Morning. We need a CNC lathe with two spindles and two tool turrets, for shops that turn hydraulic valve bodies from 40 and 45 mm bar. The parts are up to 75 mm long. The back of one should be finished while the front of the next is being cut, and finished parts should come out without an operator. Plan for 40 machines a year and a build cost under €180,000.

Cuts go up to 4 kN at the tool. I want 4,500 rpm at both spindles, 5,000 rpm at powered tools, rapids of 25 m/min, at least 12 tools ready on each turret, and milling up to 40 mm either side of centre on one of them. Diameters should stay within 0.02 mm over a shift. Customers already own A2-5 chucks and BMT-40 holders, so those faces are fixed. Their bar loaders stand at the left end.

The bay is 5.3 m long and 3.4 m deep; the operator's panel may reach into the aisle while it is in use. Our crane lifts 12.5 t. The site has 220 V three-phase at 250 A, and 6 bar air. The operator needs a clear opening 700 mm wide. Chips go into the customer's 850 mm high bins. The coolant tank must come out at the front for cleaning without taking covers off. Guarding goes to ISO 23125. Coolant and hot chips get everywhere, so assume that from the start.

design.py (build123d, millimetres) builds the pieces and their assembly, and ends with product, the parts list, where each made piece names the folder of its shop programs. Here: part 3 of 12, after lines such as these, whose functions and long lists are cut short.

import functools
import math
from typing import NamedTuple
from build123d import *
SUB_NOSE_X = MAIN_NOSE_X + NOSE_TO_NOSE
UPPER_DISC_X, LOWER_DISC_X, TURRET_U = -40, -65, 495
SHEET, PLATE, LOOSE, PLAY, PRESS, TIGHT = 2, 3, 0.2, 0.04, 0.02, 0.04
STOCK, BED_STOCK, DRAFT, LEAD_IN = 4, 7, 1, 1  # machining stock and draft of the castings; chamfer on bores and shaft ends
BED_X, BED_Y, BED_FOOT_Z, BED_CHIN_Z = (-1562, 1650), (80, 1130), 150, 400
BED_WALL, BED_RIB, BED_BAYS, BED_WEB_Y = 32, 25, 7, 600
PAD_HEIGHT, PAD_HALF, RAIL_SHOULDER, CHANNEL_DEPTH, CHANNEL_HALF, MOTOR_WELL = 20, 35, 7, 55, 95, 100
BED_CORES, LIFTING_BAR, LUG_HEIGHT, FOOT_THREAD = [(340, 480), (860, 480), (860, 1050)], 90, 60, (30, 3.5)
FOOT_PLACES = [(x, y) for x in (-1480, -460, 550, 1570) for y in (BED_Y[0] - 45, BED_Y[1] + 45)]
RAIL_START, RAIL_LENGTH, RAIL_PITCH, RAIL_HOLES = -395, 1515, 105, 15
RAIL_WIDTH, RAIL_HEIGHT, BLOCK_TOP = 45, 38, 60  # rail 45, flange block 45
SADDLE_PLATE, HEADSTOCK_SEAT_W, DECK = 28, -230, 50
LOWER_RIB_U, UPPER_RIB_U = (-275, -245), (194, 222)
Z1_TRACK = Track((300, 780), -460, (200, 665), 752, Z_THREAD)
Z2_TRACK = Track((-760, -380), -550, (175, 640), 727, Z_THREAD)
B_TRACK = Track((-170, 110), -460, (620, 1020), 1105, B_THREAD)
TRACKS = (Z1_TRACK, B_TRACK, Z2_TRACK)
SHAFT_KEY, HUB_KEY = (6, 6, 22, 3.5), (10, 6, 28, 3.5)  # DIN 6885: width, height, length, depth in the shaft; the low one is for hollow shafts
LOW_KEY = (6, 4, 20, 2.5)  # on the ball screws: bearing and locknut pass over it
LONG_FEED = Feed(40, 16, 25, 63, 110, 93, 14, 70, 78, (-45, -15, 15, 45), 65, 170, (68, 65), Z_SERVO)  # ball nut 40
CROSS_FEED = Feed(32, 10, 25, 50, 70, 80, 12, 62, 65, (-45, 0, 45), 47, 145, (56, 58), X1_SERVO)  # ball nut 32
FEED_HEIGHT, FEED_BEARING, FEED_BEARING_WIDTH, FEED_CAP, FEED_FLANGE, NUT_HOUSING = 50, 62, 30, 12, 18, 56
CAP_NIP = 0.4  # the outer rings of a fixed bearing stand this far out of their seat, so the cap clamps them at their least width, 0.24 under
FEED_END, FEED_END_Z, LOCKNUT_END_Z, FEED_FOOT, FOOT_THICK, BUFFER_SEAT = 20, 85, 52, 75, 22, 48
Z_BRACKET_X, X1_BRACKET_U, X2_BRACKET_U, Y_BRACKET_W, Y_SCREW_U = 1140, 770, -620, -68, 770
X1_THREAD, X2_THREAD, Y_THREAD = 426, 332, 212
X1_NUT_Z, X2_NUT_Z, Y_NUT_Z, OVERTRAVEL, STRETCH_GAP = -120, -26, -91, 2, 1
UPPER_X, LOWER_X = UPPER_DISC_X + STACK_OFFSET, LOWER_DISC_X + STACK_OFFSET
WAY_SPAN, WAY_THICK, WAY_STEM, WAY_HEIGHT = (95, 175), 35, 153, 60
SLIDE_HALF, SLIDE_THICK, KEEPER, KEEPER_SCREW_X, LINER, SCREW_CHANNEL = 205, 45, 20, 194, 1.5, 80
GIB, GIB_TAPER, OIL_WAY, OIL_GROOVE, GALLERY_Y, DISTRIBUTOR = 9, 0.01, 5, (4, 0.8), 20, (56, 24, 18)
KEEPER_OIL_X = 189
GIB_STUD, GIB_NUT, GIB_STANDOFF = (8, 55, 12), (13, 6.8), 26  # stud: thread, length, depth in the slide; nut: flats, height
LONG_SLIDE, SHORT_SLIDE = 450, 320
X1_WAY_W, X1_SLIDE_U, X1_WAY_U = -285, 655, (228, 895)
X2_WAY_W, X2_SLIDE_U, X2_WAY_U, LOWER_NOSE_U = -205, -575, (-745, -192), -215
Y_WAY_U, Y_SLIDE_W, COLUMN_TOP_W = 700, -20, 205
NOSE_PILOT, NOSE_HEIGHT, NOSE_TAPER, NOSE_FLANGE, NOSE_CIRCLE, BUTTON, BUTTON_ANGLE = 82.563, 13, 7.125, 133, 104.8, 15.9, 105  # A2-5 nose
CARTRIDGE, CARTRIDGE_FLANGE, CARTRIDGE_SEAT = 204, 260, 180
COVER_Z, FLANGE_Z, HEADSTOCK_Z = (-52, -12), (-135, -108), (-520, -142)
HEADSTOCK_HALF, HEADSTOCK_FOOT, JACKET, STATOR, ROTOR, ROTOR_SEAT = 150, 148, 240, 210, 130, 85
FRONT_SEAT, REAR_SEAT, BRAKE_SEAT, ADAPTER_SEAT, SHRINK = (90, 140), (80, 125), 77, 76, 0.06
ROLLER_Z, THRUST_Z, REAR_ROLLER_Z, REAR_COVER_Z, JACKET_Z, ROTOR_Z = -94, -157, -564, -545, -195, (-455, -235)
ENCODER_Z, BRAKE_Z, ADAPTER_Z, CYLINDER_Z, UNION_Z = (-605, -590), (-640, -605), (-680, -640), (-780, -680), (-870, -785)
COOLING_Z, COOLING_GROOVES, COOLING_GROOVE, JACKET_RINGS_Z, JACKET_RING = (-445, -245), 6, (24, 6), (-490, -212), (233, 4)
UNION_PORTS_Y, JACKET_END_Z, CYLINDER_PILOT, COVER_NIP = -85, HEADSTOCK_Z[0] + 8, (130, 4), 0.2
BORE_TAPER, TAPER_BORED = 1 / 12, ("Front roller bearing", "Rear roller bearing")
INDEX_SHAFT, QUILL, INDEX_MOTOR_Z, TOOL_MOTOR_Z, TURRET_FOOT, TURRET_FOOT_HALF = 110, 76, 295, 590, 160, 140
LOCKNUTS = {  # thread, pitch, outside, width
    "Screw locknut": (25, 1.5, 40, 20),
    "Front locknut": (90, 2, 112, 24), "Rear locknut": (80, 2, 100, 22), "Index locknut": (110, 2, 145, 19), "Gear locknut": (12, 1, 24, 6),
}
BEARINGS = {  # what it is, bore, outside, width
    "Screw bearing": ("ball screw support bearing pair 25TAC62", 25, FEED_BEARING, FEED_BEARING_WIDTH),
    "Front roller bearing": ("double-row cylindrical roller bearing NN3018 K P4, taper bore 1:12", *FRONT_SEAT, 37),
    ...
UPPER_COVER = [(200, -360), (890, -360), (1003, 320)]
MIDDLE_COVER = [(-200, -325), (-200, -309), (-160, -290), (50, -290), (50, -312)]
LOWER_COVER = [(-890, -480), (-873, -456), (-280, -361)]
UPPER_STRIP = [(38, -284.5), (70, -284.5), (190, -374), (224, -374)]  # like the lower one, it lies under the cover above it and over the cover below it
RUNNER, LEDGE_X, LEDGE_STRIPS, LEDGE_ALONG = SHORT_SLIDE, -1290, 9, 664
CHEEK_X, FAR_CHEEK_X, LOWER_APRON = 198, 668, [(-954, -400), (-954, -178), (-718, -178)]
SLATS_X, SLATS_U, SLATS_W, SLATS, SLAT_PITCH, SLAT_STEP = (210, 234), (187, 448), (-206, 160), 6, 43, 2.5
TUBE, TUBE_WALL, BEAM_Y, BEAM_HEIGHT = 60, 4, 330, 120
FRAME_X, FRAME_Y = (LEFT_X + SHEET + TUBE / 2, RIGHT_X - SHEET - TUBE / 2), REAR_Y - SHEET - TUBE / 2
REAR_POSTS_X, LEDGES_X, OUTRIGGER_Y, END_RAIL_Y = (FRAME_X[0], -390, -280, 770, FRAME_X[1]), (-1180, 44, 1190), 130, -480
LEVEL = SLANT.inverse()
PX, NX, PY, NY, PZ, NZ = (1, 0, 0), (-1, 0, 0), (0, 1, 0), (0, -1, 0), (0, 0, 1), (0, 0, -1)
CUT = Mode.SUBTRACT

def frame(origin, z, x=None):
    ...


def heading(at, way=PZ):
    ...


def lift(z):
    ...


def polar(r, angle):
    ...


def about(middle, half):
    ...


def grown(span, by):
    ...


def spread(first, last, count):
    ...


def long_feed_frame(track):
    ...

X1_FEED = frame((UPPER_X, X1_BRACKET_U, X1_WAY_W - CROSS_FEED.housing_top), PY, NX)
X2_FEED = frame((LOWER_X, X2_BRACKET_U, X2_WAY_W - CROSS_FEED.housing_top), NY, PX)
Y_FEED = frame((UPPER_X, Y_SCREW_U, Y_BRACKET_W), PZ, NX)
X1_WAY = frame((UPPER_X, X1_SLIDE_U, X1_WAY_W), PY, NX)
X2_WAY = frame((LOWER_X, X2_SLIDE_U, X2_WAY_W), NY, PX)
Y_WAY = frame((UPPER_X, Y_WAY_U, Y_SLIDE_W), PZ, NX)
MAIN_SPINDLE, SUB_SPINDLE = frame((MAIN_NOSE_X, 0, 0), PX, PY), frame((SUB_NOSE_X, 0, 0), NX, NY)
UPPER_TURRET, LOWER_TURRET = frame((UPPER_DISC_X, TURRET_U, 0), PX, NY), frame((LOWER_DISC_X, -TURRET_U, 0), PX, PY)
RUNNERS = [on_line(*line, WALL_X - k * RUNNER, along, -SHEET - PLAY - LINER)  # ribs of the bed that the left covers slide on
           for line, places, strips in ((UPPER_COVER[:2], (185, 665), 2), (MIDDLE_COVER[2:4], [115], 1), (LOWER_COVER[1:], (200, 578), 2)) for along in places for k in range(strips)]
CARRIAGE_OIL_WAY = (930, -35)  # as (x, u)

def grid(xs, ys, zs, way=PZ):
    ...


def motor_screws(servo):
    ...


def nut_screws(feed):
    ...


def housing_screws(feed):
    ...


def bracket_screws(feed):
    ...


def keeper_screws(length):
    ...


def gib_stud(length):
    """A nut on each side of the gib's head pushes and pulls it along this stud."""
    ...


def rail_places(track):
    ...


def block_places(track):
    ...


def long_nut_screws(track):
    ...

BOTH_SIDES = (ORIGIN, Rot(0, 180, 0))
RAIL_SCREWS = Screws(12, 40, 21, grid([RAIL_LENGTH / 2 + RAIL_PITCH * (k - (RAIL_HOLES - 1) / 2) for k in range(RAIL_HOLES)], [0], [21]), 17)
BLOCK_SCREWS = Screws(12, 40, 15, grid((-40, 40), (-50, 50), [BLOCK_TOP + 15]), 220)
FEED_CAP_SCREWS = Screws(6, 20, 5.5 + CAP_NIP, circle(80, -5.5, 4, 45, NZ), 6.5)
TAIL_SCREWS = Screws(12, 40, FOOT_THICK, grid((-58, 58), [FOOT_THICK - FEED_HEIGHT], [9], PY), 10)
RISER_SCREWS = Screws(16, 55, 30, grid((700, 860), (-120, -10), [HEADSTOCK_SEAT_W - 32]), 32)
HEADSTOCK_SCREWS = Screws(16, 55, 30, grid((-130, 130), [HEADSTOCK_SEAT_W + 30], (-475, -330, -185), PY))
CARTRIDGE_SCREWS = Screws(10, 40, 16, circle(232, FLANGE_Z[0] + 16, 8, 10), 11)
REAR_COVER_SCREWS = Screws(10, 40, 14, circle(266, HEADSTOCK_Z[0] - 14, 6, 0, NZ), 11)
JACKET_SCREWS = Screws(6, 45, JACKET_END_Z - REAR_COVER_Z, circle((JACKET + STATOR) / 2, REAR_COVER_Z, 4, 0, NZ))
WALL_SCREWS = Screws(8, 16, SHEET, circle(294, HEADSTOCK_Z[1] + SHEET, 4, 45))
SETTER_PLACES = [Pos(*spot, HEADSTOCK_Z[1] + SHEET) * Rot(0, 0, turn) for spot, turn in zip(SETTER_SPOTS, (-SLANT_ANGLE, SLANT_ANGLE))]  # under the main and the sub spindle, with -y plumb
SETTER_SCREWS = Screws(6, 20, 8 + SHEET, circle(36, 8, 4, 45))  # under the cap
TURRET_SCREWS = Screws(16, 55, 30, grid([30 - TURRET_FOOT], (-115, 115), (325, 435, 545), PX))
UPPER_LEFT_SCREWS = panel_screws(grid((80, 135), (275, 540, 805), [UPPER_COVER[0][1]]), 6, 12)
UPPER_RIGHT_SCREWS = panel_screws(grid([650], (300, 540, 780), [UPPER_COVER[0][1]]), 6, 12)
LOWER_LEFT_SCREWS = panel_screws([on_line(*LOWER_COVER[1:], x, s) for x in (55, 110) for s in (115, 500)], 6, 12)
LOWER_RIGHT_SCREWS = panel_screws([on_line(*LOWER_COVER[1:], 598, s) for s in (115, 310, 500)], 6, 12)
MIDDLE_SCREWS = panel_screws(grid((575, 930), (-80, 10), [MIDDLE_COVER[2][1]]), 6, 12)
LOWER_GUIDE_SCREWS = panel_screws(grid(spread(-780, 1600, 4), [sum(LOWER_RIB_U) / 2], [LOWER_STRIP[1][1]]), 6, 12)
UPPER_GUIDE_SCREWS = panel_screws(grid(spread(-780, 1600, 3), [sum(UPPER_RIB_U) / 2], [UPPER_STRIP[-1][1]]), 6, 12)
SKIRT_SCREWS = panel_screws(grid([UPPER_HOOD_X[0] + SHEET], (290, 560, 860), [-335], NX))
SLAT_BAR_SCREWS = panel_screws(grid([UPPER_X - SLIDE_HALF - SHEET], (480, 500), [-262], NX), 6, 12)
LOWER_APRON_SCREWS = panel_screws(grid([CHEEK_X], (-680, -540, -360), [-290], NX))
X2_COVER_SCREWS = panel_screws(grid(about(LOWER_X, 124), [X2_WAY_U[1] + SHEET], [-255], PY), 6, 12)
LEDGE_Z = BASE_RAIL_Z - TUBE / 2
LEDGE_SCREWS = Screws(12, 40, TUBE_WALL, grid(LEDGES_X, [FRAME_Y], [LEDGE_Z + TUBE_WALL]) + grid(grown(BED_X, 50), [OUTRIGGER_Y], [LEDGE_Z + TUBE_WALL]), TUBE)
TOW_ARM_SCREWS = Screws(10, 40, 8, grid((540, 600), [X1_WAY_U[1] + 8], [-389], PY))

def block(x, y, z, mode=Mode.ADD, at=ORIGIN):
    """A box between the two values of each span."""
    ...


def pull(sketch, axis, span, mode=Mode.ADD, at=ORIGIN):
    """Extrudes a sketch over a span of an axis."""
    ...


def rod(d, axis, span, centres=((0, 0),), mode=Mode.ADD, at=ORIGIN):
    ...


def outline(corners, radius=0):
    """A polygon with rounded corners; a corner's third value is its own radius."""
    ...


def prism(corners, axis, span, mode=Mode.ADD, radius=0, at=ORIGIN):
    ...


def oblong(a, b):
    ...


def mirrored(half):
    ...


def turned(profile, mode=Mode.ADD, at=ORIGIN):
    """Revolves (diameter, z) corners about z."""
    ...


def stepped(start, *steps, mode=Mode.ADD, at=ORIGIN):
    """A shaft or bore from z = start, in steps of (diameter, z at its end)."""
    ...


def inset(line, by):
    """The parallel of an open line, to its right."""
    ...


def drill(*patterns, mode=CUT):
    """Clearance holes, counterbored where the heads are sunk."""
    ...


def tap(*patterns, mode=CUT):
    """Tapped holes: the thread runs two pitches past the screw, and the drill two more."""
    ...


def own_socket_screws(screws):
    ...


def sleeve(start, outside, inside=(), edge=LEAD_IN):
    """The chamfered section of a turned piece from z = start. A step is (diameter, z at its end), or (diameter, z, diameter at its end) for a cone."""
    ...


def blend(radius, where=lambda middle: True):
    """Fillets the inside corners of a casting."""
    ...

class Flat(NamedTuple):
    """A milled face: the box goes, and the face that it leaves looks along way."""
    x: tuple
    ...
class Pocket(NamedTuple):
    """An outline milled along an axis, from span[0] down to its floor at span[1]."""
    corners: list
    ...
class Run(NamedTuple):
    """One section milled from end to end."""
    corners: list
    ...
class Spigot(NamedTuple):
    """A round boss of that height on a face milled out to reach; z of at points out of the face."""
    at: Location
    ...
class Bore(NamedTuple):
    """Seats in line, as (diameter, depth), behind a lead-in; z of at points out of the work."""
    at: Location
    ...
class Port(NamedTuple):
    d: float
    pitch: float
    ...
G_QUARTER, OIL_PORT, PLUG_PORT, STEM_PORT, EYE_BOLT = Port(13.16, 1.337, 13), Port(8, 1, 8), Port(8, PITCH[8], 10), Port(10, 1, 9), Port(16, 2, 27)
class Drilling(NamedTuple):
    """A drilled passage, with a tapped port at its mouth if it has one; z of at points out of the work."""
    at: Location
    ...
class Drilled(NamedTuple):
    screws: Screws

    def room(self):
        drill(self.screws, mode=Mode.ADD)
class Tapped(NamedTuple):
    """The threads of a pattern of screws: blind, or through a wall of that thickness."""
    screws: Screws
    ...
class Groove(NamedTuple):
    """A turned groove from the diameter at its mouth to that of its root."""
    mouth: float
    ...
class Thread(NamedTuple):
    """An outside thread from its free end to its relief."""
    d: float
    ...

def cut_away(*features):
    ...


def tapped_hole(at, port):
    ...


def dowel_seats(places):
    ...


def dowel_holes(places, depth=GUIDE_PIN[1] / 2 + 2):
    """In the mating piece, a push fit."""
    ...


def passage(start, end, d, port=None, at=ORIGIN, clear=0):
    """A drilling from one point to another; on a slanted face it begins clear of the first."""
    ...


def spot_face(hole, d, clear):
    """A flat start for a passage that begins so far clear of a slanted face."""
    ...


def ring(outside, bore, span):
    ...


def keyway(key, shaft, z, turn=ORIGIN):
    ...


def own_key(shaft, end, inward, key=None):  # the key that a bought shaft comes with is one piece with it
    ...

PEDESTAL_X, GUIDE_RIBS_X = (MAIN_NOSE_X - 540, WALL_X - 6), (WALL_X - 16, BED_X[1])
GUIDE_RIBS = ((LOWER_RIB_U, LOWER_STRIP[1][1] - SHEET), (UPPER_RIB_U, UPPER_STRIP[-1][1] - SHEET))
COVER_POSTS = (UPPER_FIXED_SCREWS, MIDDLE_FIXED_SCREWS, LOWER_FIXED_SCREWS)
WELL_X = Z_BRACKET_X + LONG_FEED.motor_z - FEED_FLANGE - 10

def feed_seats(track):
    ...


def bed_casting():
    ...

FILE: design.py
def bed_cuts():
    cuts, over = [], 3 * BED_STOCK
    for track, posts in zip(TRACKS, COVER_POSTS):
        feed, (reference, other), length = long_feed_frame(track), rail_places(track), (-40, RAIL_LENGTH + 40)
        cuts += [Flat(length, about(0, PAD_HALF + 5), (RAIL_SHOULDER, over), PZ, reference), Flat(length, (-RAIL_WIDTH / 2, PAD_HALF + 5), (0, over), PZ, reference),
                 Flat(length, about(0, PAD_HALF + 5), (0, over), PZ, other),
                 Pocket(oblong((WELL_X, BED_X[1] + 30), about(track.middle_u, CHANNEL_HALF)), "Z", (track.foot_w, track.foot_w - MOTOR_WELL), 12),
                 *[Flat(about(0, FEED_FOOT + PLAY), (-FEED_HEIGHT, over - FEED_HEIGHT), grown(seat, 25), PY, feed) for seat in feed_seats(track)],
                 *[Flat((-25, 25), (-25, 25), (-SHEET, over), PZ, place) for place in posts.places],
                 Tapped(RAIL_SCREWS.at(reference, other)), Tapped(bracket_screws(LONG_FEED).at(feed)), Tapped(TAIL_SCREWS.at(feed * tail_frame(track.thread))), Tapped(posts)]
    cuts += [Flat((PEDESTAL_X[1], GUIDE_RIBS_X[1] + 30), grown(across, 20), (top, top + over), PZ) for across, top in GUIDE_RIBS]
    cuts += [Flat(grown((0, RUNNER), 5), about(0, BED_RIB / 2 + 3), (0, over), PZ, place) for place in RUNNERS]
    cuts.append(Flat(grown(PEDESTAL_X, 30), (-HEADSTOCK_FOOT, UPPER_RIB_U[1] + 30), (HEADSTOCK_SEAT_W, HEADSTOCK_SEAT_W + over), PZ))  # its edge aligns the headstock
    cuts += [Flat(about(x, 70), (FRAME_Y - TUBE, FRAME_Y + TUBE), (LEDGE_Z, LEDGE_Z + over), PZ, LEVEL) for x in LEDGES_X]
    cuts += [Flat(sorted((x, out)), about(OUTRIGGER_Y, 70), (LEDGE_Z, LEDGE_Z + over), PZ, LEVEL) for x, out in zip(BED_X, grown(BED_X, 110))]
    for x, y in FOOT_PLACES:
        top = BED_FOOT_Z + LUG_HEIGHT
        cuts += [Flat(about(x, 100), about(y + math.copysign(15, y - BED_WEB_Y), 58), (top, top + over), PZ, LEVEL), tapped_hole(LEVEL * frame((x, y, BED_FOOT_Z), NZ), Port(*FOOT_THREAD, LUG_HEIGHT + 8))]
    return cuts + [Tapped(screws) for screws in (HEADSTOCK_SCREWS.at(MAIN_SPINDLE), LEDGE_SCREWS.at(LEVEL), LOWER_GUIDE_SCREWS, UPPER_GUIDE_SCREWS)]


def make_bed():
    with BuildPart() as bed:
        add(bed_casting())
        cut_away(*bed_cuts())
    return bed.part


def rail_section(play=0):
    half = RAIL_WIDTH / 2 + play
    return mirrored([(half, 0), (half, 12), (half - 7, 19), (half - 7, 22), (half, 29), (half, RAIL_HEIGHT - 4), (half - 4, RAIL_HEIGHT + play)])


def make_guide_rail():
    with BuildPart() as rail:
        prism(rail_section(), "X", (0, RAIL_LENGTH))
        drill(RAIL_SCREWS)
        own_socket_screws(RAIL_SCREWS)
    return rail.part


def make_guide_block():
    with BuildPart() as carriage:
        prism(mirrored([(43, 9.5), (43, 36), (60, 40), (60, BLOCK_TOP)]), "X", (-53, 53))
        block((-70, 70), (-42, 42), (10, BLOCK_TOP - 3))
        prism(rail_section(PLAY), "X", (-70, 70), CUT)
        tap(BLOCK_SCREWS)
    return carriage.part


def saddle_distributor(track):
    return frame((sum(track.blocks_x) / 2, track.middle_u + 20, track.top_w), NZ)


def saddle_underside(track):
    """The face for the blocks and the nut housing; a strip is left on it that bears on the blocks of the reference rail."""
    x, w, edge = grown(track.blocks_x, 175), (track.top_w - 3 * STOCK, track.top_w), track.rails_u[0] + 60
    return [Flat(x, (edge - 160, edge), w, NZ), Flat(x, (edge + 15, track.rails_u[1] + 150), w, NZ), tapped_hole(saddle_distributor(track), STEM_PORT)]


def saddle_screws(track):
    return [Drilled(BLOCK_SCREWS.at(*block_places(track))), Drilled(long_nut_screws(track))]


X1_LUG_Z = X1_NUT_Z - CROSS_FEED.flange_thick + OVERTRAVEL
X1_LUG = ((-50, 50), (X1_LUG_Z, X1_LUG_Z + 40))  # as (x, z) of the feed drive: the nut housing's stop at the uphill end; all other ends have buffers


class Ways(NamedTuple):
    """Two hardened box ways with their tops on y = 0, and the channel for the ball screw between them."""
    at: Location
    span: tuple
    feed: Location
    lugs: list
    run_out: tuple = (15, 15)

    @property
    def milled(self):
        return self.span[0] - self.run_out[0], self.span[1] + self.run_out[1]

    @property
    def floor(self):
        return (self.at.inverse() * self.feed).position.Y - FEED_HEIGHT

    def cast(self):
        for side in (-1, 1):
            block((side * WAY_SPAN[0], side * (WAY_SPAN[1] + STOCK)), (-WAY_HEIGHT - STOCK, STOCK), self.span, at=self.at)
        prism(mirrored([(SCREW_CHANNEL, self.floor + STOCK, 4), (SCREW_CHANNEL, STOCK)]), "Z", self.span, CUT, at=self.at)
        for x, z in self.lugs:
            block(grown(x, STOCK), (-FEED_HEIGHT, -34), grown(z, STOCK), at=self.feed)

    def cuts(self, stock):
        """stock: what is left on the tops for grinding."""
        span, shift = self.milled, (self.feed.inverse() * self.at).position.Z
        section = [(WAY_SPAN[0] - 5, stock - PLAY), (WAY_SPAN[1] - LEAD_IN - stock, stock - PLAY), (WAY_SPAN[1], -LEAD_IN), (WAY_SPAN[1], -WAY_THICK), (WAY_STEM, -WAY_THICK), (WAY_STEM, -WAY_HEIGHT),
                   (SLIDE_HALF + 3, -WAY_HEIGHT), (SLIDE_HALF + 3, 2 * STOCK), (WAY_SPAN[0] - 5, 2 * STOCK)]
        seat = oblong(about(0, FEED_FOOT + PLAY), [z + shift for z in span])  # its sides align the screw's supports
        return [*[Run([(side * x, y) for x, y in section], "Z", span, self.at) for side in (-1, 1)],
                Pocket(seat, "Y", (-30, -FEED_HEIGHT), 10, self.feed, [oblong(*lug) for lug in self.lugs])]


X1_WAYS = Ways(X1_WAY, [u - X1_SLIDE_U for u in X1_WAY_U], X1_FEED, [X1_LUG])
X2_WAYS = Ways(X2_WAY, sorted(X2_SLIDE_U - u for u in X2_WAY_U), X2_FEED, [])
Y_WAYS = Ways(Y_WAY, (X1_WAY_W + SLIDE_THICK - Y_SLIDE_W, COLUMN_TOP_W - Y_SLIDE_W), Y_FEED, [], (-5, 15))


def oil_hole_z(length):
    return length / 4 - 20


def gib_back(length, z):
    """Where the gib's tapered back lies; its thick end is at the head."""
    return WAY_SPAN[1] + GIB - GIB_TAPER * (length / 2 - z)


class Slide(NamedTuple):
    """A slide's plate, with a lip beside each way, room for the gib at one and a liner at the other, seats for the way liners and the oil galleries."""
    at: Location
    length: float
    nut: Location

    @property
    def side(self):
        return round(heading(self.at, PX)[0])

    @property
    def distributor(self):
        return self.at * frame((self.side * SLIDE_HALF, GALLERY_Y, 22), (self.side, 0, 0), PZ)

    @property
    def oil_points(self):
        """Where each gallery's oil comes out, and the gallery's z: the near way, the ball nut, the far way."""
        way_x, z = self.side * sum(WAY_SPAN) / 2, oil_hole_z(self.length)
        nut = tuple((self.at.inverse() * self.nut * nut_oil_hole(CROSS_FEED).at).position)
        return [((way_x, LINER, z), z), (nut, max(nut[2], 14 - self.length / 2)), ((-way_x, LINER, -z), -z)]

    @property
    def keeper_oil_points(self):
        """The two ways' galleries also feed a channel in each keeper, and from there the keeper's liner, the lip's liner and the gib."""
        return [((math.copysign(KEEPER_OIL_X, out[0]), -WAY_THICK, z), z) for out, z in self.oil_points[::2]]

    def cast(self, top=SLIDE_THICK):
        half, low = SLIDE_HALF + STOCK, -WAY_THICK - STOCK
        prism(mirrored([(WAY_SPAN[1] - STOCK, -STOCK), (WAY_SPAN[1] - STOCK, low), (half, low), (half, top)]), "Z", (-self.length / 2, self.length / 2 + STOCK), radius=3, at=self.at)

    def cuts(self, pad=None):
        """pad: the span of the face between the liners, if it doesn't run from end to end."""
        span, lip, low = about(0, self.length / 2 + 30), -WAY_THICK - PLAY, -WAY_THICK - 2 * STOCK
        inner, top = WAY_SPAN[0] - STOCK, SLIDE_THICK + STOCK + 1
        return [*[Flat(sorted((side * (WAY_SPAN[1] - 20), side * (SLIDE_HALF + 20))), (low, lip), span, NY, self.at) for side in (-1, 1)],
                Flat(about(0, inner + 1), (-2 * STOCK, 0), pad or span, NY, self.at),
                Pocket(oblong((-WAY_SPAN[1] - LINER, -inner), span), "Y", (lip, LINER), at=self.at),
                Pocket([(inner, span[0]), *[(gib_back(self.length, z), z) for z in span], (inner, span[1])], "Y", (lip, LINER), at=self.at),
                *[Flat(sorted((side * SLIDE_HALF, side * (SLIDE_HALF + 2 * STOCK))), (low, top), span, (side, 0, 0), self.at) for side in (-1, 1)],
                Flat(about(0, SLIDE_HALF + 30), (low, COLUMN_TOP_W - X1_WAY_W + 30), (self.length / 2, self.length / 2 + 2 * STOCK), PZ, self.at)]

    def holes(self):
        oil = [(passage(out, (out[0], GALLERY_Y, z), OIL_WAY, at=self.at, clear=3), abs(out[2] - z) > 1) for out, z in self.oil_points + self.keeper_oil_points]
        return [Drilled(keeper_screws(self.length).at(*BOTH_SIDES).at(self.at)._replace(sunk=11 + STOCK)), Drilled(housing_screws(CROSS_FEED).at(self.nut)),
                Tapped(gib_stud(self.length).at(self.at)), tapped_hole(self.distributor, STEM_PORT),
                *[spot_face(way, 8, 3) for way, slanted in oil if slanted], *[way for way, _ in oil]]

    def galleries(self):
        ends = [*self.oil_points[:2], self.keeper_oil_points[-1]]
        return [passage((self.side * SLIDE_HALF, GALLERY_Y, z), (out[0] - 4 * self.side, GALLERY_Y, z), OIL_WAY + 1, OIL_PORT, self.at) for out, z in ends]


X1_SLIDE = Slide(X1_WAY, LONG_SLIDE, X1_FEED * Pos(0, 0, X1_NUT_Z))
X2_SLIDE = Slide(X2_WAY, SHORT_SLIDE, X2_FEED * Pos(0, 0, X2_NUT_Z))
Y_SLIDE = Slide(Y_WAY, SHORT_SLIDE, Y_FEED * Pos(0, 0, Y_NUT_Z))


def eye_bolts(places):
    return [tapped_hole(place, EYE_BOLT) for place in places]


def upper_saddle_casting():
    base, left = Z1_TRACK.top_w - STOCK, SLATS_X[0] + SHEET - STOCK
    across = (X1_WAY_U[0], Z1_TRACK.rails_u[1] + 70)
    with BuildPart() as saddle:
        prism(oblong(grown(Z1_TRACK.blocks_x, 75), across), "Z", (base, Z1_TRACK.top_w + SADDLE_PLATE), radius=12)
        prism(oblong((60, 664), across), "Z", (base, UPPER_COVER[0][1] - SHEET + STOCK), radius=12)
        block((left, 630), X1_WAY_U, (base, X1_WAY_W - WAY_HEIGHT + STOCK))
        block((left, UPPER_X - SLIDE_HALF + 1), X1_WAY_U, (base, -322))  # rib for the skirt
        X1_WAYS.cast()
    return saddle.part


def upper_saddle_cuts(stock=0):
    across, ledge = grown(X1_WAY_U, 30), (UPPER_COVER[0][1] - SHEET, -315)
    return [*saddle_underside(Z1_TRACK), *X1_WAYS.cuts(stock), Flat((30, SLATS_X[0] + SHEET), across, ledge, PZ), Flat((630, 700), across, ledge, PZ), *saddle_screws(Z1_TRACK),
            Tapped(bracket_screws(CROSS_FEED).at(X1_FEED), 24), Tapped(TAIL_SCREWS.at(X1_FEED * tail_frame(X1_THREAD)), 24),
            Tapped(UPPER_LEFT_SCREWS), Tapped(UPPER_RIGHT_SCREWS), Tapped(SKIRT_SCREWS), Tapped(TOW_ARM_SCREWS),
            *eye_bolts(frame((UPPER_X + x, u, X1_WAY_W - 75), way) for x, u, way in zip((120, -120), X1_WAY_U, (NY, PY)))]


def make_upper_saddle():
    with BuildPart() as saddle:
        add(upper_saddle_casting())
        cut_away(*upper_saddle_cuts())
    return saddle.part


def under_lower_cover(u, by=SHEET):
    (u0, w0), (u1, w1) = inset(LOWER_COVER[1:], by)
    return u, w0 + (u - u0) * (w1 - w0) / (u1 - u0)


LOWER_BODY_X = (CHEEK_X + SHEET, 570)

def lower_saddle_casting():
    base, top, across = Z2_TRACK.top_w - STOCK, X2_WAY_W - WAY_HEIGHT + STOCK, grown(Z2_TRACK.rails_u, 65)
    with BuildPart() as saddle:
        prism(oblong(grown(Z2_TRACK.blocks_x, 75), across), "Z", (base, Z2_TRACK.top_w + SADDLE_PLATE), radius=12)
        prism([(across[0], base), (across[1], base), *[under_lower_cover(u, SHEET - STOCK) for u in reversed(across)]], "X", (35, 606))
        prism([(X2_WAY_U[0], base), (across[1], base), (across[1], -322, 6), (LOWER_NOSE_U, -322, 6), (LOWER_NOSE_U, top), (X2_WAY_U[0], top)], "X", grown(LOWER_BODY_X, STOCK))
        for core in ((-680, -585), (-490, -395)):
            prism(oblong((245, 540), core), "Z", (base, -340), CUT, 20)
        X2_WAYS.cast()
    return saddle.part


def lower_saddle_cuts(stock=0):
    across, top = grown(Z2_TRACK.rails_u, 180), X2_WAY_W - WAY_HEIGHT + 2 * STOCK
    ledge = [*[under_lower_cover(u) for u in across], (across[1], top), (across[0], top)]
    return [*saddle_underside(Z2_TRACK), *X2_WAYS.cuts(stock), Run(ledge, "X", (20, LOWER_BODY_X[0])), Run(ledge, "X", (LOWER_BODY_X[1], 630)), *saddle_screws(Z2_TRACK),
            Tapped(bracket_screws(CROSS_FEED).at(X2_FEED)), Tapped(TAIL_SCREWS.at(X2_FEED * tail_frame(X2_THREAD)), 22),
            Tapped(LOWER_LEFT_SCREWS), Tapped(LOWER_RIGHT_SCREWS), Tapped(LOWER_APRON_SCREWS), Tapped(X2_COVER_SCREWS),
            *eye_bolts(frame((LOWER_X + x, u, X2_WAY_W - 85), way) for x, u, way in zip((-120, 120), (X2_WAY_U[0], LOWER_NOSE_U), (NY, PY)))]


def make_lower_saddle():
    with BuildPart() as saddle:
        add(lower_saddle_casting())
        cut_away(*lower_saddle_cuts())
    return saddle.part


def upper_cross_slide_casting():
    top, back = X1_WAY_W + SLIDE_THICK, X1_SLIDE_U + LONG_SLIDE / 2 + STOCK
    with BuildPart() as slide:
        X1_SLIDE.cast()
        column = mirrored([(WAY_STEM + 15, top - 5, 0), (WAY_STEM + 15, top, 0), (WAY_STEM, top), (WAY_STEM, COLUMN_TOP_W, 0)])
        prism([(UPPER_X + x, *rest) for x, *rest in column], "Y", (Y_WAY_U + WAY_HEIGHT - STOCK, back), radius=10)
        Y_WAYS.cast()
        motor_w = Y_BRACKET_W + CROSS_FEED.motor_z - FEED_FLANGE - 5
        prism(oblong(about(UPPER_X, SCREW_CHANNEL), (Y_WAY_U, Y_SCREW_U + 72)), "Z", (motor_w, COLUMN_TOP_W), CUT, 10)  # room for the Y motor
    return slide.part


Y_BUFFERS = grid(about(UPPER_X, 120), [Y_WAY_U - 31], [X1_WAY_W + SLIDE_THICK])


def upper_cross_slide_cuts(stock=0):
    """The Y nut dips into a well in the plate; beside it sit the buffers that the Y slide comes down on."""
    top = X1_WAY_W + SLIDE_THICK
    well = oblong(about(UPPER_X, 66), (Y_WAY_U - SLIDE_THICK - 10, Y_SCREW_U + FEED_HEIGHT))
    return [*X1_SLIDE.cuts(), *Y_WAYS.cuts(stock), Pocket(well, "Z", (X1_WAY_W - 1, top + 6), 10), *[Bore(place, [(BUFFER_SEAT, 9)], 0) for place in Y_BUFFERS],
            Run([*well[2:], *oblong(about(UPPER_X, 66), (Y_SCREW_U, 0))[:2]], "Z", (top, top + 20)), *X1_SLIDE.holes(),
            Tapped(bracket_screws(CROSS_FEED).at(Y_FEED)), Tapped(SLAT_BAR_SCREWS), *eye_bolts(grid(about(UPPER_X, 120), [Y_SCREW_U + 20], [COLUMN_TOP_W]))]


def make_upper_cross_slide():
    with BuildPart() as slide:
        add(upper_cross_slide_casting())
        cut_away(*upper_cross_slide_cuts(), *X1_SLIDE.galleries())
    return slide.part


Y_TONGUE = ((-55, 55), (-CROSS_FEED.flange_thick - NUT_HOUSING, 10))


def y_slide_casting():
    with BuildPart() as slide:
        Y_SLIDE.cast(SLIDE_THICK + STOCK)
        prism(oblong(*Y_TONGUE), "Y", (CROSS_FEED.housing_top - STOCK, Y_SCREW_U - Y_WAY_U + SLIDE_THICK + STOCK), radius=4, at=Y_SLIDE.nut)  # tongue for the nut housing
    return slide.part


def y_slide_faces():
    """The turret's seat ends in an edge that its foot stands on."""
    top, edge = (Y_WAY_U - SLIDE_THICK - 2 * STOCK, Y_WAY_U - SLIDE_THICK), -TURRET_FOOT_HALF
    return [Flat(about(UPPER_X, SLIDE_HALF + 30), top, (edge, Y_SLIDE_W + SHORT_SLIDE / 2 + 30), NY),
            Flat((UPPER_X - SLIDE_HALF - 30, UPPER_DISC_X + INDEX_MOTOR_Z + 10), top, (Y_SLIDE_W - SHORT_SLIDE / 2 - 30, edge + 40), NY),
            Flat(grown(Y_TONGUE[0], 15), (CROSS_FEED.housing_top - 2 * STOCK, CROSS_FEED.housing_top), grown(Y_TONGUE[1], 15), NY, Y_SLIDE.nut),
            *Y_SLIDE.cuts(pad=(-120, SHORT_SLIDE / 2 + 30))]


def y_slide_holes():
    return [*Y_SLIDE.holes(), Tapped(TURRET_SCREWS.at(UPPER_TURRET)), *eye_bolts([Y_WAY * Pos(-15, SLIDE_THICK / 2, SHORT_SLIDE / 2)])]


def make_y_slide():
    with BuildPart() as slide:
        add(y_slide_casting())
        cut_away(*y_slide_faces(), *y_slide_holes(), *Y_SLIDE.galleries())
    return slide.part


UPRIGHT_X, UPRIGHT_U, UPRIGHT_TOP_W = (LOWER_X - 180, LOWER_X + 120), -TURRET_U - TURRET_FOOT, 145
APRON_REBATE = (LOWER_APRON[2][0] + OVERTRAVEL + 1, LOWER_APRON[2][1] - 6)  # as (u, w): the saddle's apron reaches in over the slide's end, and so stays under the hood's wiper


def lower_cross_slide_casting():
    top, end, seat = X2_WAY_W + SLIDE_THICK, APRON_REBATE[0] - STOCK, UPRIGHT_U + STOCK
    ribs = sorted({round(place.position.X) for place in TURRET_SCREWS.at(LOWER_TURRET).places})
    with BuildPart() as slide:
        X2_SLIDE.cast()
        prism([(end, top - 5), (seat + 15, top - 5), (seat + 15, top), (seat, top, 10), (seat, UPRIGHT_TOP_W), (UPRIGHT_U - 45, UPRIGHT_TOP_W, 6), (end, 0, 40)], "X", UPRIGHT_X)
        for left, right in zip(ribs, ribs[1:]):  # cored between the ribs that take the turret's screws
            prism(oblong((left + 17, right - 17), (end - 20, UPRIGHT_U - 22)), "Z", (top + 10, UPRIGHT_TOP_W), CUT, 12)
    return slide.part


def lower_cross_slide_cuts():
    return [*X2_SLIDE.cuts(), Flat(grown(UPRIGHT_X, 30), (UPRIGHT_U, UPRIGHT_U + 2 * STOCK), (-TURRET_FOOT_HALF, UPRIGHT_TOP_W + 30), PY), *X2_SLIDE.holes(),
            Flat(about(LOWER_X, SLIDE_HALF + 30), (X2_WAY_U[0], APRON_REBATE[0]), (APRON_REBATE[1], UPRIGHT_TOP_W), NY),
            Tapped(TURRET_SCREWS.at(LOWER_TURRET)), *eye_bolts([frame((x, UPRIGHT_U - 30, 40), way) for x, way in zip(UPRIGHT_X, (NX, PX))])]


def make_lower_cross_slide():
    with BuildPart() as slide:
        add(lower_cross_slide_casting())
        cut_away(*lower_cross_slide_cuts(), *X2_SLIDE.galleries())
    return slide.part


KEEPER_X, KEEPER_Y, KEEPER_CORNER, GIB_Y = (WAY_STEM + 2, SLIDE_HALF), (-WAY_THICK - PLAY - KEEPER, -WAY_THICK - PLAY), 3, (1 - WAY_THICK, -2)


def keeper_lining(length):
    """Overhung turrets hang on their keepers, so each has a seat for a liner, and channels that bring it oil."""
    top = KEEPER_Y[1]
    channels = [Pocket(oblong((WAY_SPAN[1] - 5, KEEPER_OIL_X + 3), about(z, 3)), "Y", (top + 1, top - 1), 2.99) for z in about(0, oil_hole_z(length))]
    return [Flat((KEEPER_X[0] - 10, WAY_SPAN[1]), (-WAY_THICK - LINER, top + 1), about(0, length / 2 + 15), PY), *channels]


def make_keeper(length):
    with BuildPart() as keeper:
        prism(oblong(KEEPER_X, about(0, length / 2)), "Y", KEEPER_Y, radius=KEEPER_CORNER)
        cut_away(Tapped(keeper_screws(length), KEEPER), *keeper_lining(length))
    return keeper.part


ON_LIP = Pos(WAY_THICK - WAY_SPAN[1], WAY_SPAN[1] - WAY_THICK) * Rot(0, 0, -90)  # a slide strip on the lip across from the gib, its groove open to the keeper's channel
ON_RUNNER = frame(((KEEPER_X[0] + WAY_SPAN[1] - LOOSE) / 2, -WAY_THICK - LINER, -RUNNER / 2), PY, PZ).inverse()


def groove_along(path, span, axis="Y"):
    with BuildSketch(mode=Mode.PRIVATE) as groove:
        for a, b in zip(path, path[1:]):
            SlotCenterPoint((Vector(a) + Vector(b)) / 2, b, OIL_GROOVE[0])
    pull(groove.sketch, axis, span, CUT)


def slide_strip_outline(length):
    return [(*corner, KEEPER_CORNER) for corner in oblong((KEEPER_X[0], WAY_SPAN[1] - LOOSE), about(0, length / 2))]


def slide_strip_groove(length):
    """It runs along the strip's edge past the oil channels of a short and of a long keeper."""
    near, far = oil_hole_z(SHORT_SLIDE), oil_hole_z(LONG_SLIDE)
    return [(WAY_SPAN[1] - depth, z) for z, depth in ((20 - length / 2, 15), (-far, 0), (-near, 0), (0, 15), (near, 0), (far, 0), (length / 2 - 20, 15))]


def make_slide_strip(length):
    """On a keeper or a lip it is scraped until it bears on the way. The way covers run on the same strips, greased."""
    with BuildPart() as liner:
        prism(slide_strip_outline(length), "Y", (-WAY_THICK - LINER, -WAY_THICK))
        groove_along(slide_strip_groove(length), (-WAY_THICK - OIL_GROOVE[1], -WAY_THICK))
    return liner.part


def gib_outline(length):
    inner, tip, head = WAY_SPAN[1] + PLAY, GIB_STANDOFF - GIB_NUT[1] - length / 2, length / 2 + GIB_STANDOFF
    return [(inner, tip), (gib_back(length, tip), tip), (gib_back(length, head), head, 9), (SLIDE_HALF, head), (SLIDE_HALF, head + GIB, 2), (inner, head + GIB, 2)]


def gib_relief(length):
    head = length / 2 + GIB_STANDOFF
    return Flat((gib_back(length, head - 12), SLIDE_HALF), grown(GIB_Y, 10), (head - 12, head), PX)


def gib_hole(length):
    return Drilled(gib_stud(length)._replace(grip=GIB, places=grid([KEEPER_SCREW_X], [-WAY_THICK / 2], [length / 2 + GIB_STANDOFF + GIB])))


def gib_groove(length):
    """A zigzag on the sliding face, as (y, z); it runs along the lower edge where that passes the keeper's oil channels as the gib is set."""
    z, low, high = oil_hole_z(length), GIB_Y[0] + 1, GIB_Y[1] - 6
    return [(high, -2 * z), (low, -z), (low, GIB_STANDOFF - z), (high, GIB_STANDOFF / 2), (low, z), (low, GIB_STANDOFF + z), (high, 2.3 * z)]


def make_gib(length):
    """Tapered 1 in 100, with 19 of travel: 2 set the play to 0.02, and the rest takes up 0.17 of wear."""
    face = WAY_SPAN[1] + PLAY
    with BuildPart() as gib:
        prism(gib_outline(length), "Y", GIB_Y)
        cut_away(gib_relief(length), gib_hole(length))
        groove_along(gib_groove(length), (face, face + OIL_GROOVE[1]), "X")
    return gib.part


def oil_groove(length):
    """A zigzag along the liner, as (x, z), that crosses its middle line at both oil holes."""
    step, reach = oil_hole_z(length) / 2, 22
    return [(sum(WAY_SPAN) / 2 + reach * (-1) ** k, (k + 0.5) * step) for k in range(-4, 4)]


def liner_holes(length):
    return [Drilling(place, OIL_WAY, LINER) for place in grid([sum(WAY_SPAN) / 2], [0], about(0, oil_hole_z(length)), NY)]


def liner_outline(length):
    return [(*corner, 2) for corner in oblong(grown(WAY_SPAN, -0.5), about(0, length / 2))]


def make_way_liner(length):
    with BuildPart() as liner:
        prism(liner_outline(length), "Y", (0, LINER))
        groove_along(oil_groove(length), (0, OIL_GROOVE[1]))
        cut_away(*liner_holes(length))
    return liner.part


RISER_FOOT, RISER_SEAT_W, RISER_X = ((620, 905), (-146, 30)), MIDDLE_COVER[2][1] - SHEET, sorted(SUB_NOSE_X - z for z in HEADSTOCK_Z)
RISER_PILOT, RISER_PIVOT = 60, Pos(780, -65, RISER_SEAT_W)
RISER_DOWEL, RISER_HALF, RISER_LIP, JACK_ROOM = [Pos(100, 0) * RISER_PIVOT], 163, 22, 1.5
JACK_PLACES = [frame((x, side * RISER_HALF, HEADSTOCK_SEAT_W + RISER_LIP / 2), (0, side, 0)) for x in grown(RISER_X, -75) for side in (-1, 1)]
SLING_HOLE, SLING_PLACES = 36, ((690, 75), (870, 75), (942, -65))


def sub_carriage_casting():
    base = B_TRACK.top_w - STOCK
    with BuildPart() as carriage:
        prism(oblong(grown(B_TRACK.blocks_x, 75), grown(B_TRACK.rails_u, 65)), "Z", (base, B_TRACK.top_w + SLIDE_THICK), radius=12)
        prism(oblong((555, 950), (-156, 40)), "Z", (base, RISER_SEAT_W + STOCK), radius=12)
        blend(8)
        prism([*inset(UPPER_STRIP[1:3], 8), (UPPER_STRIP[2][0], UPPER_STRIP[1][1])], "X", grown(B_TRACK.blocks_x, 75), CUT)  # room for the upper cover guide
    return carriage.part


def sub_carriage_cuts():
    return [*saddle_underside(B_TRACK), Flat((520, 980), (-200, 70), (RISER_SEAT_W, RISER_SEAT_W + 2 * STOCK), PZ), Bore(RISER_PIVOT, [(RISER_PILOT, 8)]), *saddle_screws(B_TRACK),
            Drilling(Pos(*CARRIAGE_OIL_WAY, RISER_SEAT_W), 20, RISER_SEAT_W - B_TRACK.top_w + 1), Tapped(RISER_SCREWS), Tapped(MIDDLE_SCREWS), *dowel_seats(RISER_DOWEL)]  # eye bolts go into the riser's threads


def make_sub_carriage():
    with BuildPart() as carriage:
        add(sub_carriage_casting())
        cut_away(*sub_carriage_cuts())
    return carriage.part


def sub_riser_casting():
    with BuildPart() as riser:
        prism(oblong(RISER_X, about(0, RISER_HALF)), "Z", (HEADSTOCK_SEAT_W - DECK, HEADSTOCK_SEAT_W + RISER_LIP), radius=10)
        prism(oblong(*RISER_FOOT), "Z", (RISER_SEAT_W - 6, HEADSTOCK_SEAT_W - DECK), radius=12)
        blend(4)
        block(RISER_X, about(0, HEADSTOCK_FOOT + JACK_ROOM - STOCK), (HEADSTOCK_SEAT_W + STOCK, HEADSTOCK_SEAT_W + RISER_LIP), CUT)
        stepped(RISER_SEAT_W, (SLING_HOLE, HEADSTOCK_SEAT_W - 8), (SLING_HOLE + 20, HEADSTOCK_SEAT_W + STOCK), mode=CUT, at=[Pos(*place) for place in SLING_PLACES])
    return riser.part


def sub_riser_cuts():
    """Pilot and dowel fix it on the carriage. Its seat is scraped to centre height, and four jack screws in its lips bring the headstock into line."""
    return [Spigot(RISER_PIVOT * Rot(180, 0, 0), RISER_PILOT - PLAY, 7, 400), Flat(grown(RISER_X, 30), about(0, HEADSTOCK_FOOT + JACK_ROOM), (HEADSTOCK_SEAT_W, HEADSTOCK_SEAT_W + RISER_LIP), PZ),
            Drilled(RISER_SCREWS), Tapped(HEADSTOCK_SCREWS.at(SUB_SPINDLE)), *dowel_holes(RISER_DOWEL), *[tapped_hole(place, PLUG_PORT._replace(depth=17)) for place in JACK_PLACES]]


def make_sub_riser():
    with BuildPart() as riser:
        add(sub_riser_casting())
        cut_away(*sub_riser_cuts())
    return riser.part


# ================================================================ feed drive: z along the screw to the motor, y off its seat
def tail_frame(thread):
    return Pos(0, 0, -thread) * Rot(0, 180, 0)


def bearing_block(foot=FEED_FOOT, sole=-FEED_HEIGHT, top=FOOT_THICK - FEED_HEIGHT):
    return mirrored([(foot, sole, 1), (foot, top, 3), (45, top, 9), (45, 45, 14)])


def coupling_room(feed):
    """The cored hollow of a motor bracket, as steps of (diameter, z)."""
    return [(44, 42), (feed.coupling[0] + 8, feed.motor_z + STOCK)]


def motor_bracket_blank(feed):
    """The outside of the casting, drawn from the sand along the screw."""
    half, back = feed.servo.square / 2, Plane.XY.offset(feed.motor_z + STOCK)
    with BuildPart() as blank:
        extrude(back * outline(oblong((-half, half), (-half, half)), 10), FEED_FLANGE + STOCK, NZ, taper=DRAFT)
        body = bearing_block(FEED_FOOT + STOCK + 2, -FEED_HEIGHT - STOCK - 2, FOOT_THICK - FEED_HEIGHT + 5)
        extrude(back * outline([(x, y, max(r, 5)) for x, y, r in body]), feed.motor_z + 2 * STOCK, NZ, taper=DRAFT)
    return blank.part


def motor_bracket_cuts(feed):
    """By the side that they are cut from: sole, top, bearing end, motor end."""
    wide, flange, motor = about(0, 100), feed.motor_z - FEED_FLANGE, Pos(0, 0, feed.motor_z)
    foot = (-30, flange if feed.servo.square / 2 > FEED_FOOT else feed.motor_z + 30)
    beside = [] if foot[1] == flange else [Flat(sorted((side * feed.servo.square / 2, side * 100)), (-FEED_HEIGHT - 7, -FEED_HEIGHT), (flange - 30, foot[1]), NY) for side in (-1, 1)]
    return [[Flat(wide, (-FEED_HEIGHT - 7, -FEED_HEIGHT), (-30, flange), NY), *beside,
             *[Pocket(oblong(sorted((side * FEED_FOOT, side * 110)), foot), "Y", (-FEED_HEIGHT, FOOT_THICK - FEED_HEIGHT + 6), 10) for side in (-1, 1)]],
            [Flat(wide, (feed.servo.square / 2 - 2, 110), (flange - 5, feed.motor_z + 10), PY),
             Pocket(oblong((-26, 26), (46, flange - 6)), "Y", (46, 10), 11), Drilled(bracket_screws(feed))],  # window for the coupling's key
            [Flat(wide, wide, (-2 * STOCK, CAP_NIP), NZ), Bore(lift(CAP_NIP) * Rot(180, 0, 0), [(FEED_BEARING - PRESS / 2, FEED_BEARING_WIDTH - CAP_NIP), (52, 43)]), Tapped(FEED_CAP_SCREWS)],
            [Flat(wide, wide, (feed.motor_z, feed.motor_z + 2 * STOCK), PZ), Bore(motor, [(feed.servo.spigot + PLAY, 7)]), Tapped(motor_screws(feed.servo)._replace(length=motor_screws(feed.servo).length + 2).at(motor))]]


def make_motor_bracket(feed):
    with BuildPart() as bracket:
        add(motor_bracket_blank(feed))
        stepped(-STOCK, *coupling_room(feed), mode=CUT)
        for side in motor_bracket_cuts(feed):
            cut_away(*side)
    return bracket.part


TAIL_BORE = Bore(Pos(0, 0, FEED_BEARING_WIDTH), [(FEED_BEARING - PRESS / 2, FEED_BEARING_WIDTH), (BUFFER_SEAT, FEED_BEARING_WIDTH + FEED_CAP + 1)])
CAP_OUTLINE, CAP_BORE = [(*c, 10) for c in oblong((-40, 40), (-40, 40))], Bore(frame((0, 0, -FEED_CAP), NZ), [(BUFFER_SEAT, FEED_CAP + 1)])


def make_tail_support():
    """The screw's own shoulder stands clear of the bearing, so the locknut stretches the screw, 0.04 a metre, against the shoulder in this bore."""
    with BuildPart() as support:
        prism(bearing_block(), "Z", (-FEED_CAP, FEED_BEARING_WIDTH))
        cut_away(TAIL_BORE, Drilled(TAIL_SCREWS))
    return support.part


def make_bearing_cap():
    with BuildPart() as cap:
        prism(CAP_OUTLINE, "Z", (-FEED_CAP, 0))
        cut_away(CAP_BORE, Drilled(FEED_CAP_SCREWS))
    return cap.part


def make_buffer():
    with BuildPart() as buffer:
        stepped(-FEED_CAP - 12, (51, -FEED_CAP), (BUFFER_SEAT + 0.4, -4))
        rod(42, "Z", (-FEED_CAP - 12, 0), mode=CUT)
    return buffer.part


def make_ball_screw(feed, thread, tail=True):
    journal = [(feed.journal + PRESS / 2, FEED_BEARING_WIDTH - 1), (feed.journal, LOCKNUT_END_Z)]
    with BuildPart() as screw:
        stepped(STRETCH_GAP * tail - thread, (feed.screw, 0), *journal, (FEED_END, FEED_END_Z))
        own_key(FEED_END, FEED_END_Z, -1, LOW_KEY)
        if tail:
            stepped(-STRETCH_GAP, *journal, at=tail_frame(thread))
    return screw.part


def make_ball_nut(feed):
    with BuildPart() as nut:
        stepped(-feed.nut_length, (feed.nut, -feed.flange_thick), (feed.flange, 0))
        block(about(0, feed.flange), about(0, feed.flats / 2), (-feed.nut_length, 0), Mode.INTERSECT)
        rod(feed.screw + 2 * PLAY, "Z", (-feed.nut_length, 0), mode=CUT)
        own_socket_screws(nut_screws(feed))
    return nut.part


def nut_oil_hole(feed):
    """A cross slide feeds its nut through the housing's top; under a saddle a pipe comes to the side."""
    middle = -feed.flange_thick - NUT_HOUSING / 2
    if feed is CROSS_FEED:
        return passage((0, feed.housing_top, middle), (0, feed.nut / 2 - 2, middle), OIL_WAY)
    return passage((50, 0, middle - 12), (feed.nut / 2 - 2, 0, middle - 12), OIL_WAY, OIL_PORT)


def nut_housing_outline(feed):
    return mirrored([(36, -42, 4), (50, -28, 4), (50, feed.housing_top, 1)])


def nut_housing_cuts(feed):
    return [Bore(Pos(0, 0, -feed.flange_thick), [(feed.nut + PLAY, NUT_HOUSING + 1)]), Tapped(nut_screws(feed)), Tapped(housing_screws(feed)), nut_oil_hole(feed)]


def make_nut_housing(feed):
    with BuildPart() as housing:
        prism(nut_housing_outline(feed), "Z", (-feed.flange_thick - NUT_HOUSING, -feed.flange_thick))
        cut_away(*nut_housing_cuts(feed))
    return housing.part


# ================================================================ spindle unit
HEADSTOCK_WAIST = ((100, -140), (HEADSTOCK_HALF, -90))
COOLING_PORTS = [passage((120, -120, z), (*polar(JACKET / 2 - 4, -45), z), 8, G_QUARTER) for z in COOLING_Z]  # in the slope over the foot


def headstock_casting():
    half, seat, foot = HEADSTOCK_HALF, HEADSTOCK_SEAT_W, HEADSTOCK_FOOT + STOCK
    top = seat + HEADSTOCK_SCREWS.grip + STOCK
    with BuildPart() as housing:
        prism(mirrored([(foot, seat - STOCK, 3), (foot, top, 3), (HEADSTOCK_WAIST[0][0], top), *HEADSTOCK_WAIST, (half, 90), (90, half)]), "Z", grown(HEADSTOCK_Z, STOCK), radius=10)
        rod(CARTRIDGE_FLANGE + 2 * STOCK, "Z", (HEADSTOCK_Z[1], FLANGE_Z[0] + STOCK))
        stepped(HEADSTOCK_Z[0] - STOCK, (JACKET - 2 * STOCK, JACKET_Z - STOCK), (CARTRIDGE_SEAT - 2 * STOCK, FLANGE_Z[0] + STOCK), mode=CUT)
        for core in ((-490, -345), (-320, -180)):
            prism(oblong((-70, 70), core), "Y", (seat - STOCK, -150), CUT, 20)
    return housing.part


def headstock_cuts():
    seat, length, wide, foot_top = HEADSTOCK_SEAT_W, grown(HEADSTOCK_Z, 30), about(0, 260), HEADSTOCK_SEAT_W + HEADSTOCK_SCREWS.grip
    edge = [(HEADSTOCK_FOOT, seat - 10), (HEADSTOCK_FOOT + 10, seat - 10), (HEADSTOCK_FOOT + 10, foot_top + 10), (114, foot_top + 10), (114, foot_top), (HEADSTOCK_FOOT, foot_top)]
    return [Flat(wide, (seat - 10, seat), length, NY), *[Run([(side * x, y) for x, y in edge], "Z", length) for side in (-1, 1)],
            Flat(wide, wide, (length[0], HEADSTOCK_Z[0]), NZ), Flat(wide, wide, (FLANGE_Z[0], length[1]), PZ), Spigot(Pos(0, 0, HEADSTOCK_Z[1]), CARTRIDGE_FLANGE, 10, 640),
            Bore(frame((0, 0, HEADSTOCK_Z[0]), NZ), [(JACKET, JACKET_Z - HEADSTOCK_Z[0]), (CARTRIDGE_SEAT, FLANGE_Z[0] - HEADSTOCK_Z[0])], 2),
            Bore(Pos(0, 0, FLANGE_Z[0]), [(CARTRIDGE_SEAT, LEAD_IN)]), *COOLING_PORTS,
            *[Tapped(screws) for screws in (CARTRIDGE_SCREWS, REAR_COVER_SCREWS, WALL_SCREWS, SETTER_SCREWS.at(*SETTER_PLACES))], Drilled(HEADSTOCK_SCREWS),
            *eye_bolts([frame((x, HEADSTOCK_HALF, z), PY) for x, z in ((-72, -440), (72, -220))])]


def make_headstock():
    with BuildPart() as housing:
        add(headstock_casting())
        cut_away(*headstock_cuts())
    return housing.part


JACKET_SECTION = sleeve(JACKET_END_Z, [(JACKET - PLAY, JACKET_Z - 0.5)], [(STATOR - SHRINK, ROTOR_Z[1]), (STATOR - 6, JACKET_Z - 0.5)])
JACKET_GROOVES = [*[Groove(JACKET, JACKET - 2 * COOLING_GROOVE[1], about(z, COOLING_GROOVE[0] / 2)) for z in spread(*COOLING_Z, COOLING_GROOVES)],
                  *[Groove(JACKET, JACKET - 1.6 * JACKET_RING[1], about(z, 0.6 * JACKET_RING[1])) for z in JACKET_RINGS_Z]]
# the lands are notched on alternate sides, so that the oil goes round each groove
JACKET_NOTCHES = [Flat((-12, 12), (JACKET / 2 - COOLING_GROOVE[1] + 0.5, JACKET / 2), about(z, 20), PY, Rot(0, 0, 180 * k)) for k, z in enumerate(spread(*grown(COOLING_Z, -20), COOLING_GROOVES - 1))]


def make_cooling_jacket():
    """Screwed to the rear bearing housing, which takes the motor's reaction into the headstock."""
    with BuildPart() as jacket:
        turned(JACKET_SECTION)
        cut_away(*JACKET_GROOVES, *JACKET_NOTCHES, Tapped(JACKET_SCREWS))
    return jacket.part


def make_spindle_stator():
    with BuildPart() as stator:
        stepped(ROTOR_Z[0] - 40, (STATOR - 14, ROTOR_Z[0]), (STATOR, ROTOR_Z[1]), (STATOR - 14, ROTOR_Z[1] + 35))
        rod(ROTOR + 1, "Z", grown(ROTOR_Z, 40), mode=CUT)
    return stator.part


def make_spindle_rotor():
    return ring(ROTOR, ROTOR_SEAT, ROTOR_Z)


def nose_taper(mode, height):
    turned([(0, 0), (NOSE_PILOT, 0), (NOSE_PILOT - 2 * height * math.tan(math.radians(NOSE_TAPER)), height), (0, height)], mode)


FRONT_THREAD = Thread(*LOCKNUTS["Front locknut"][:2], (THRUST_Z - 27, THRUST_Z - 3))
REAR_THREAD = Thread(*LOCKNUTS["Rear locknut"][:2], (ENCODER_Z[1], REAR_ROLLER_Z - 5))
ADAPTER_THREAD = Thread(75, 1.5, (ADAPTER_Z[0] + 5, ADAPTER_Z[1] - 18))
BRAKE_KEYWAY, FRONT_SHOULDER_Z, SPACER_Z = keyway(HUB_KEY, BRAKE_SEAT, sum(BRAKE_Z) / 2), ROLLER_Z + 37, (THRUST_Z + 48, ROLLER_Z)


def taper_seat(bearing, z):
    """The locknut drives the inner ring up this cone until the rollers have no play; the shoulder at its top is ground to suit."""
    _, bore, _, width = BEARINGS[bearing]
    return bore + PRESS / 2, z + width, bore + PRESS / 2 + width * BORE_TAPER


BUTTON_SEAT = Bore(Pos(*polar(NOSE_CIRCLE / 2, BUTTON_ANGLE)), [(BUTTON - SHRINK, 6)], 0)
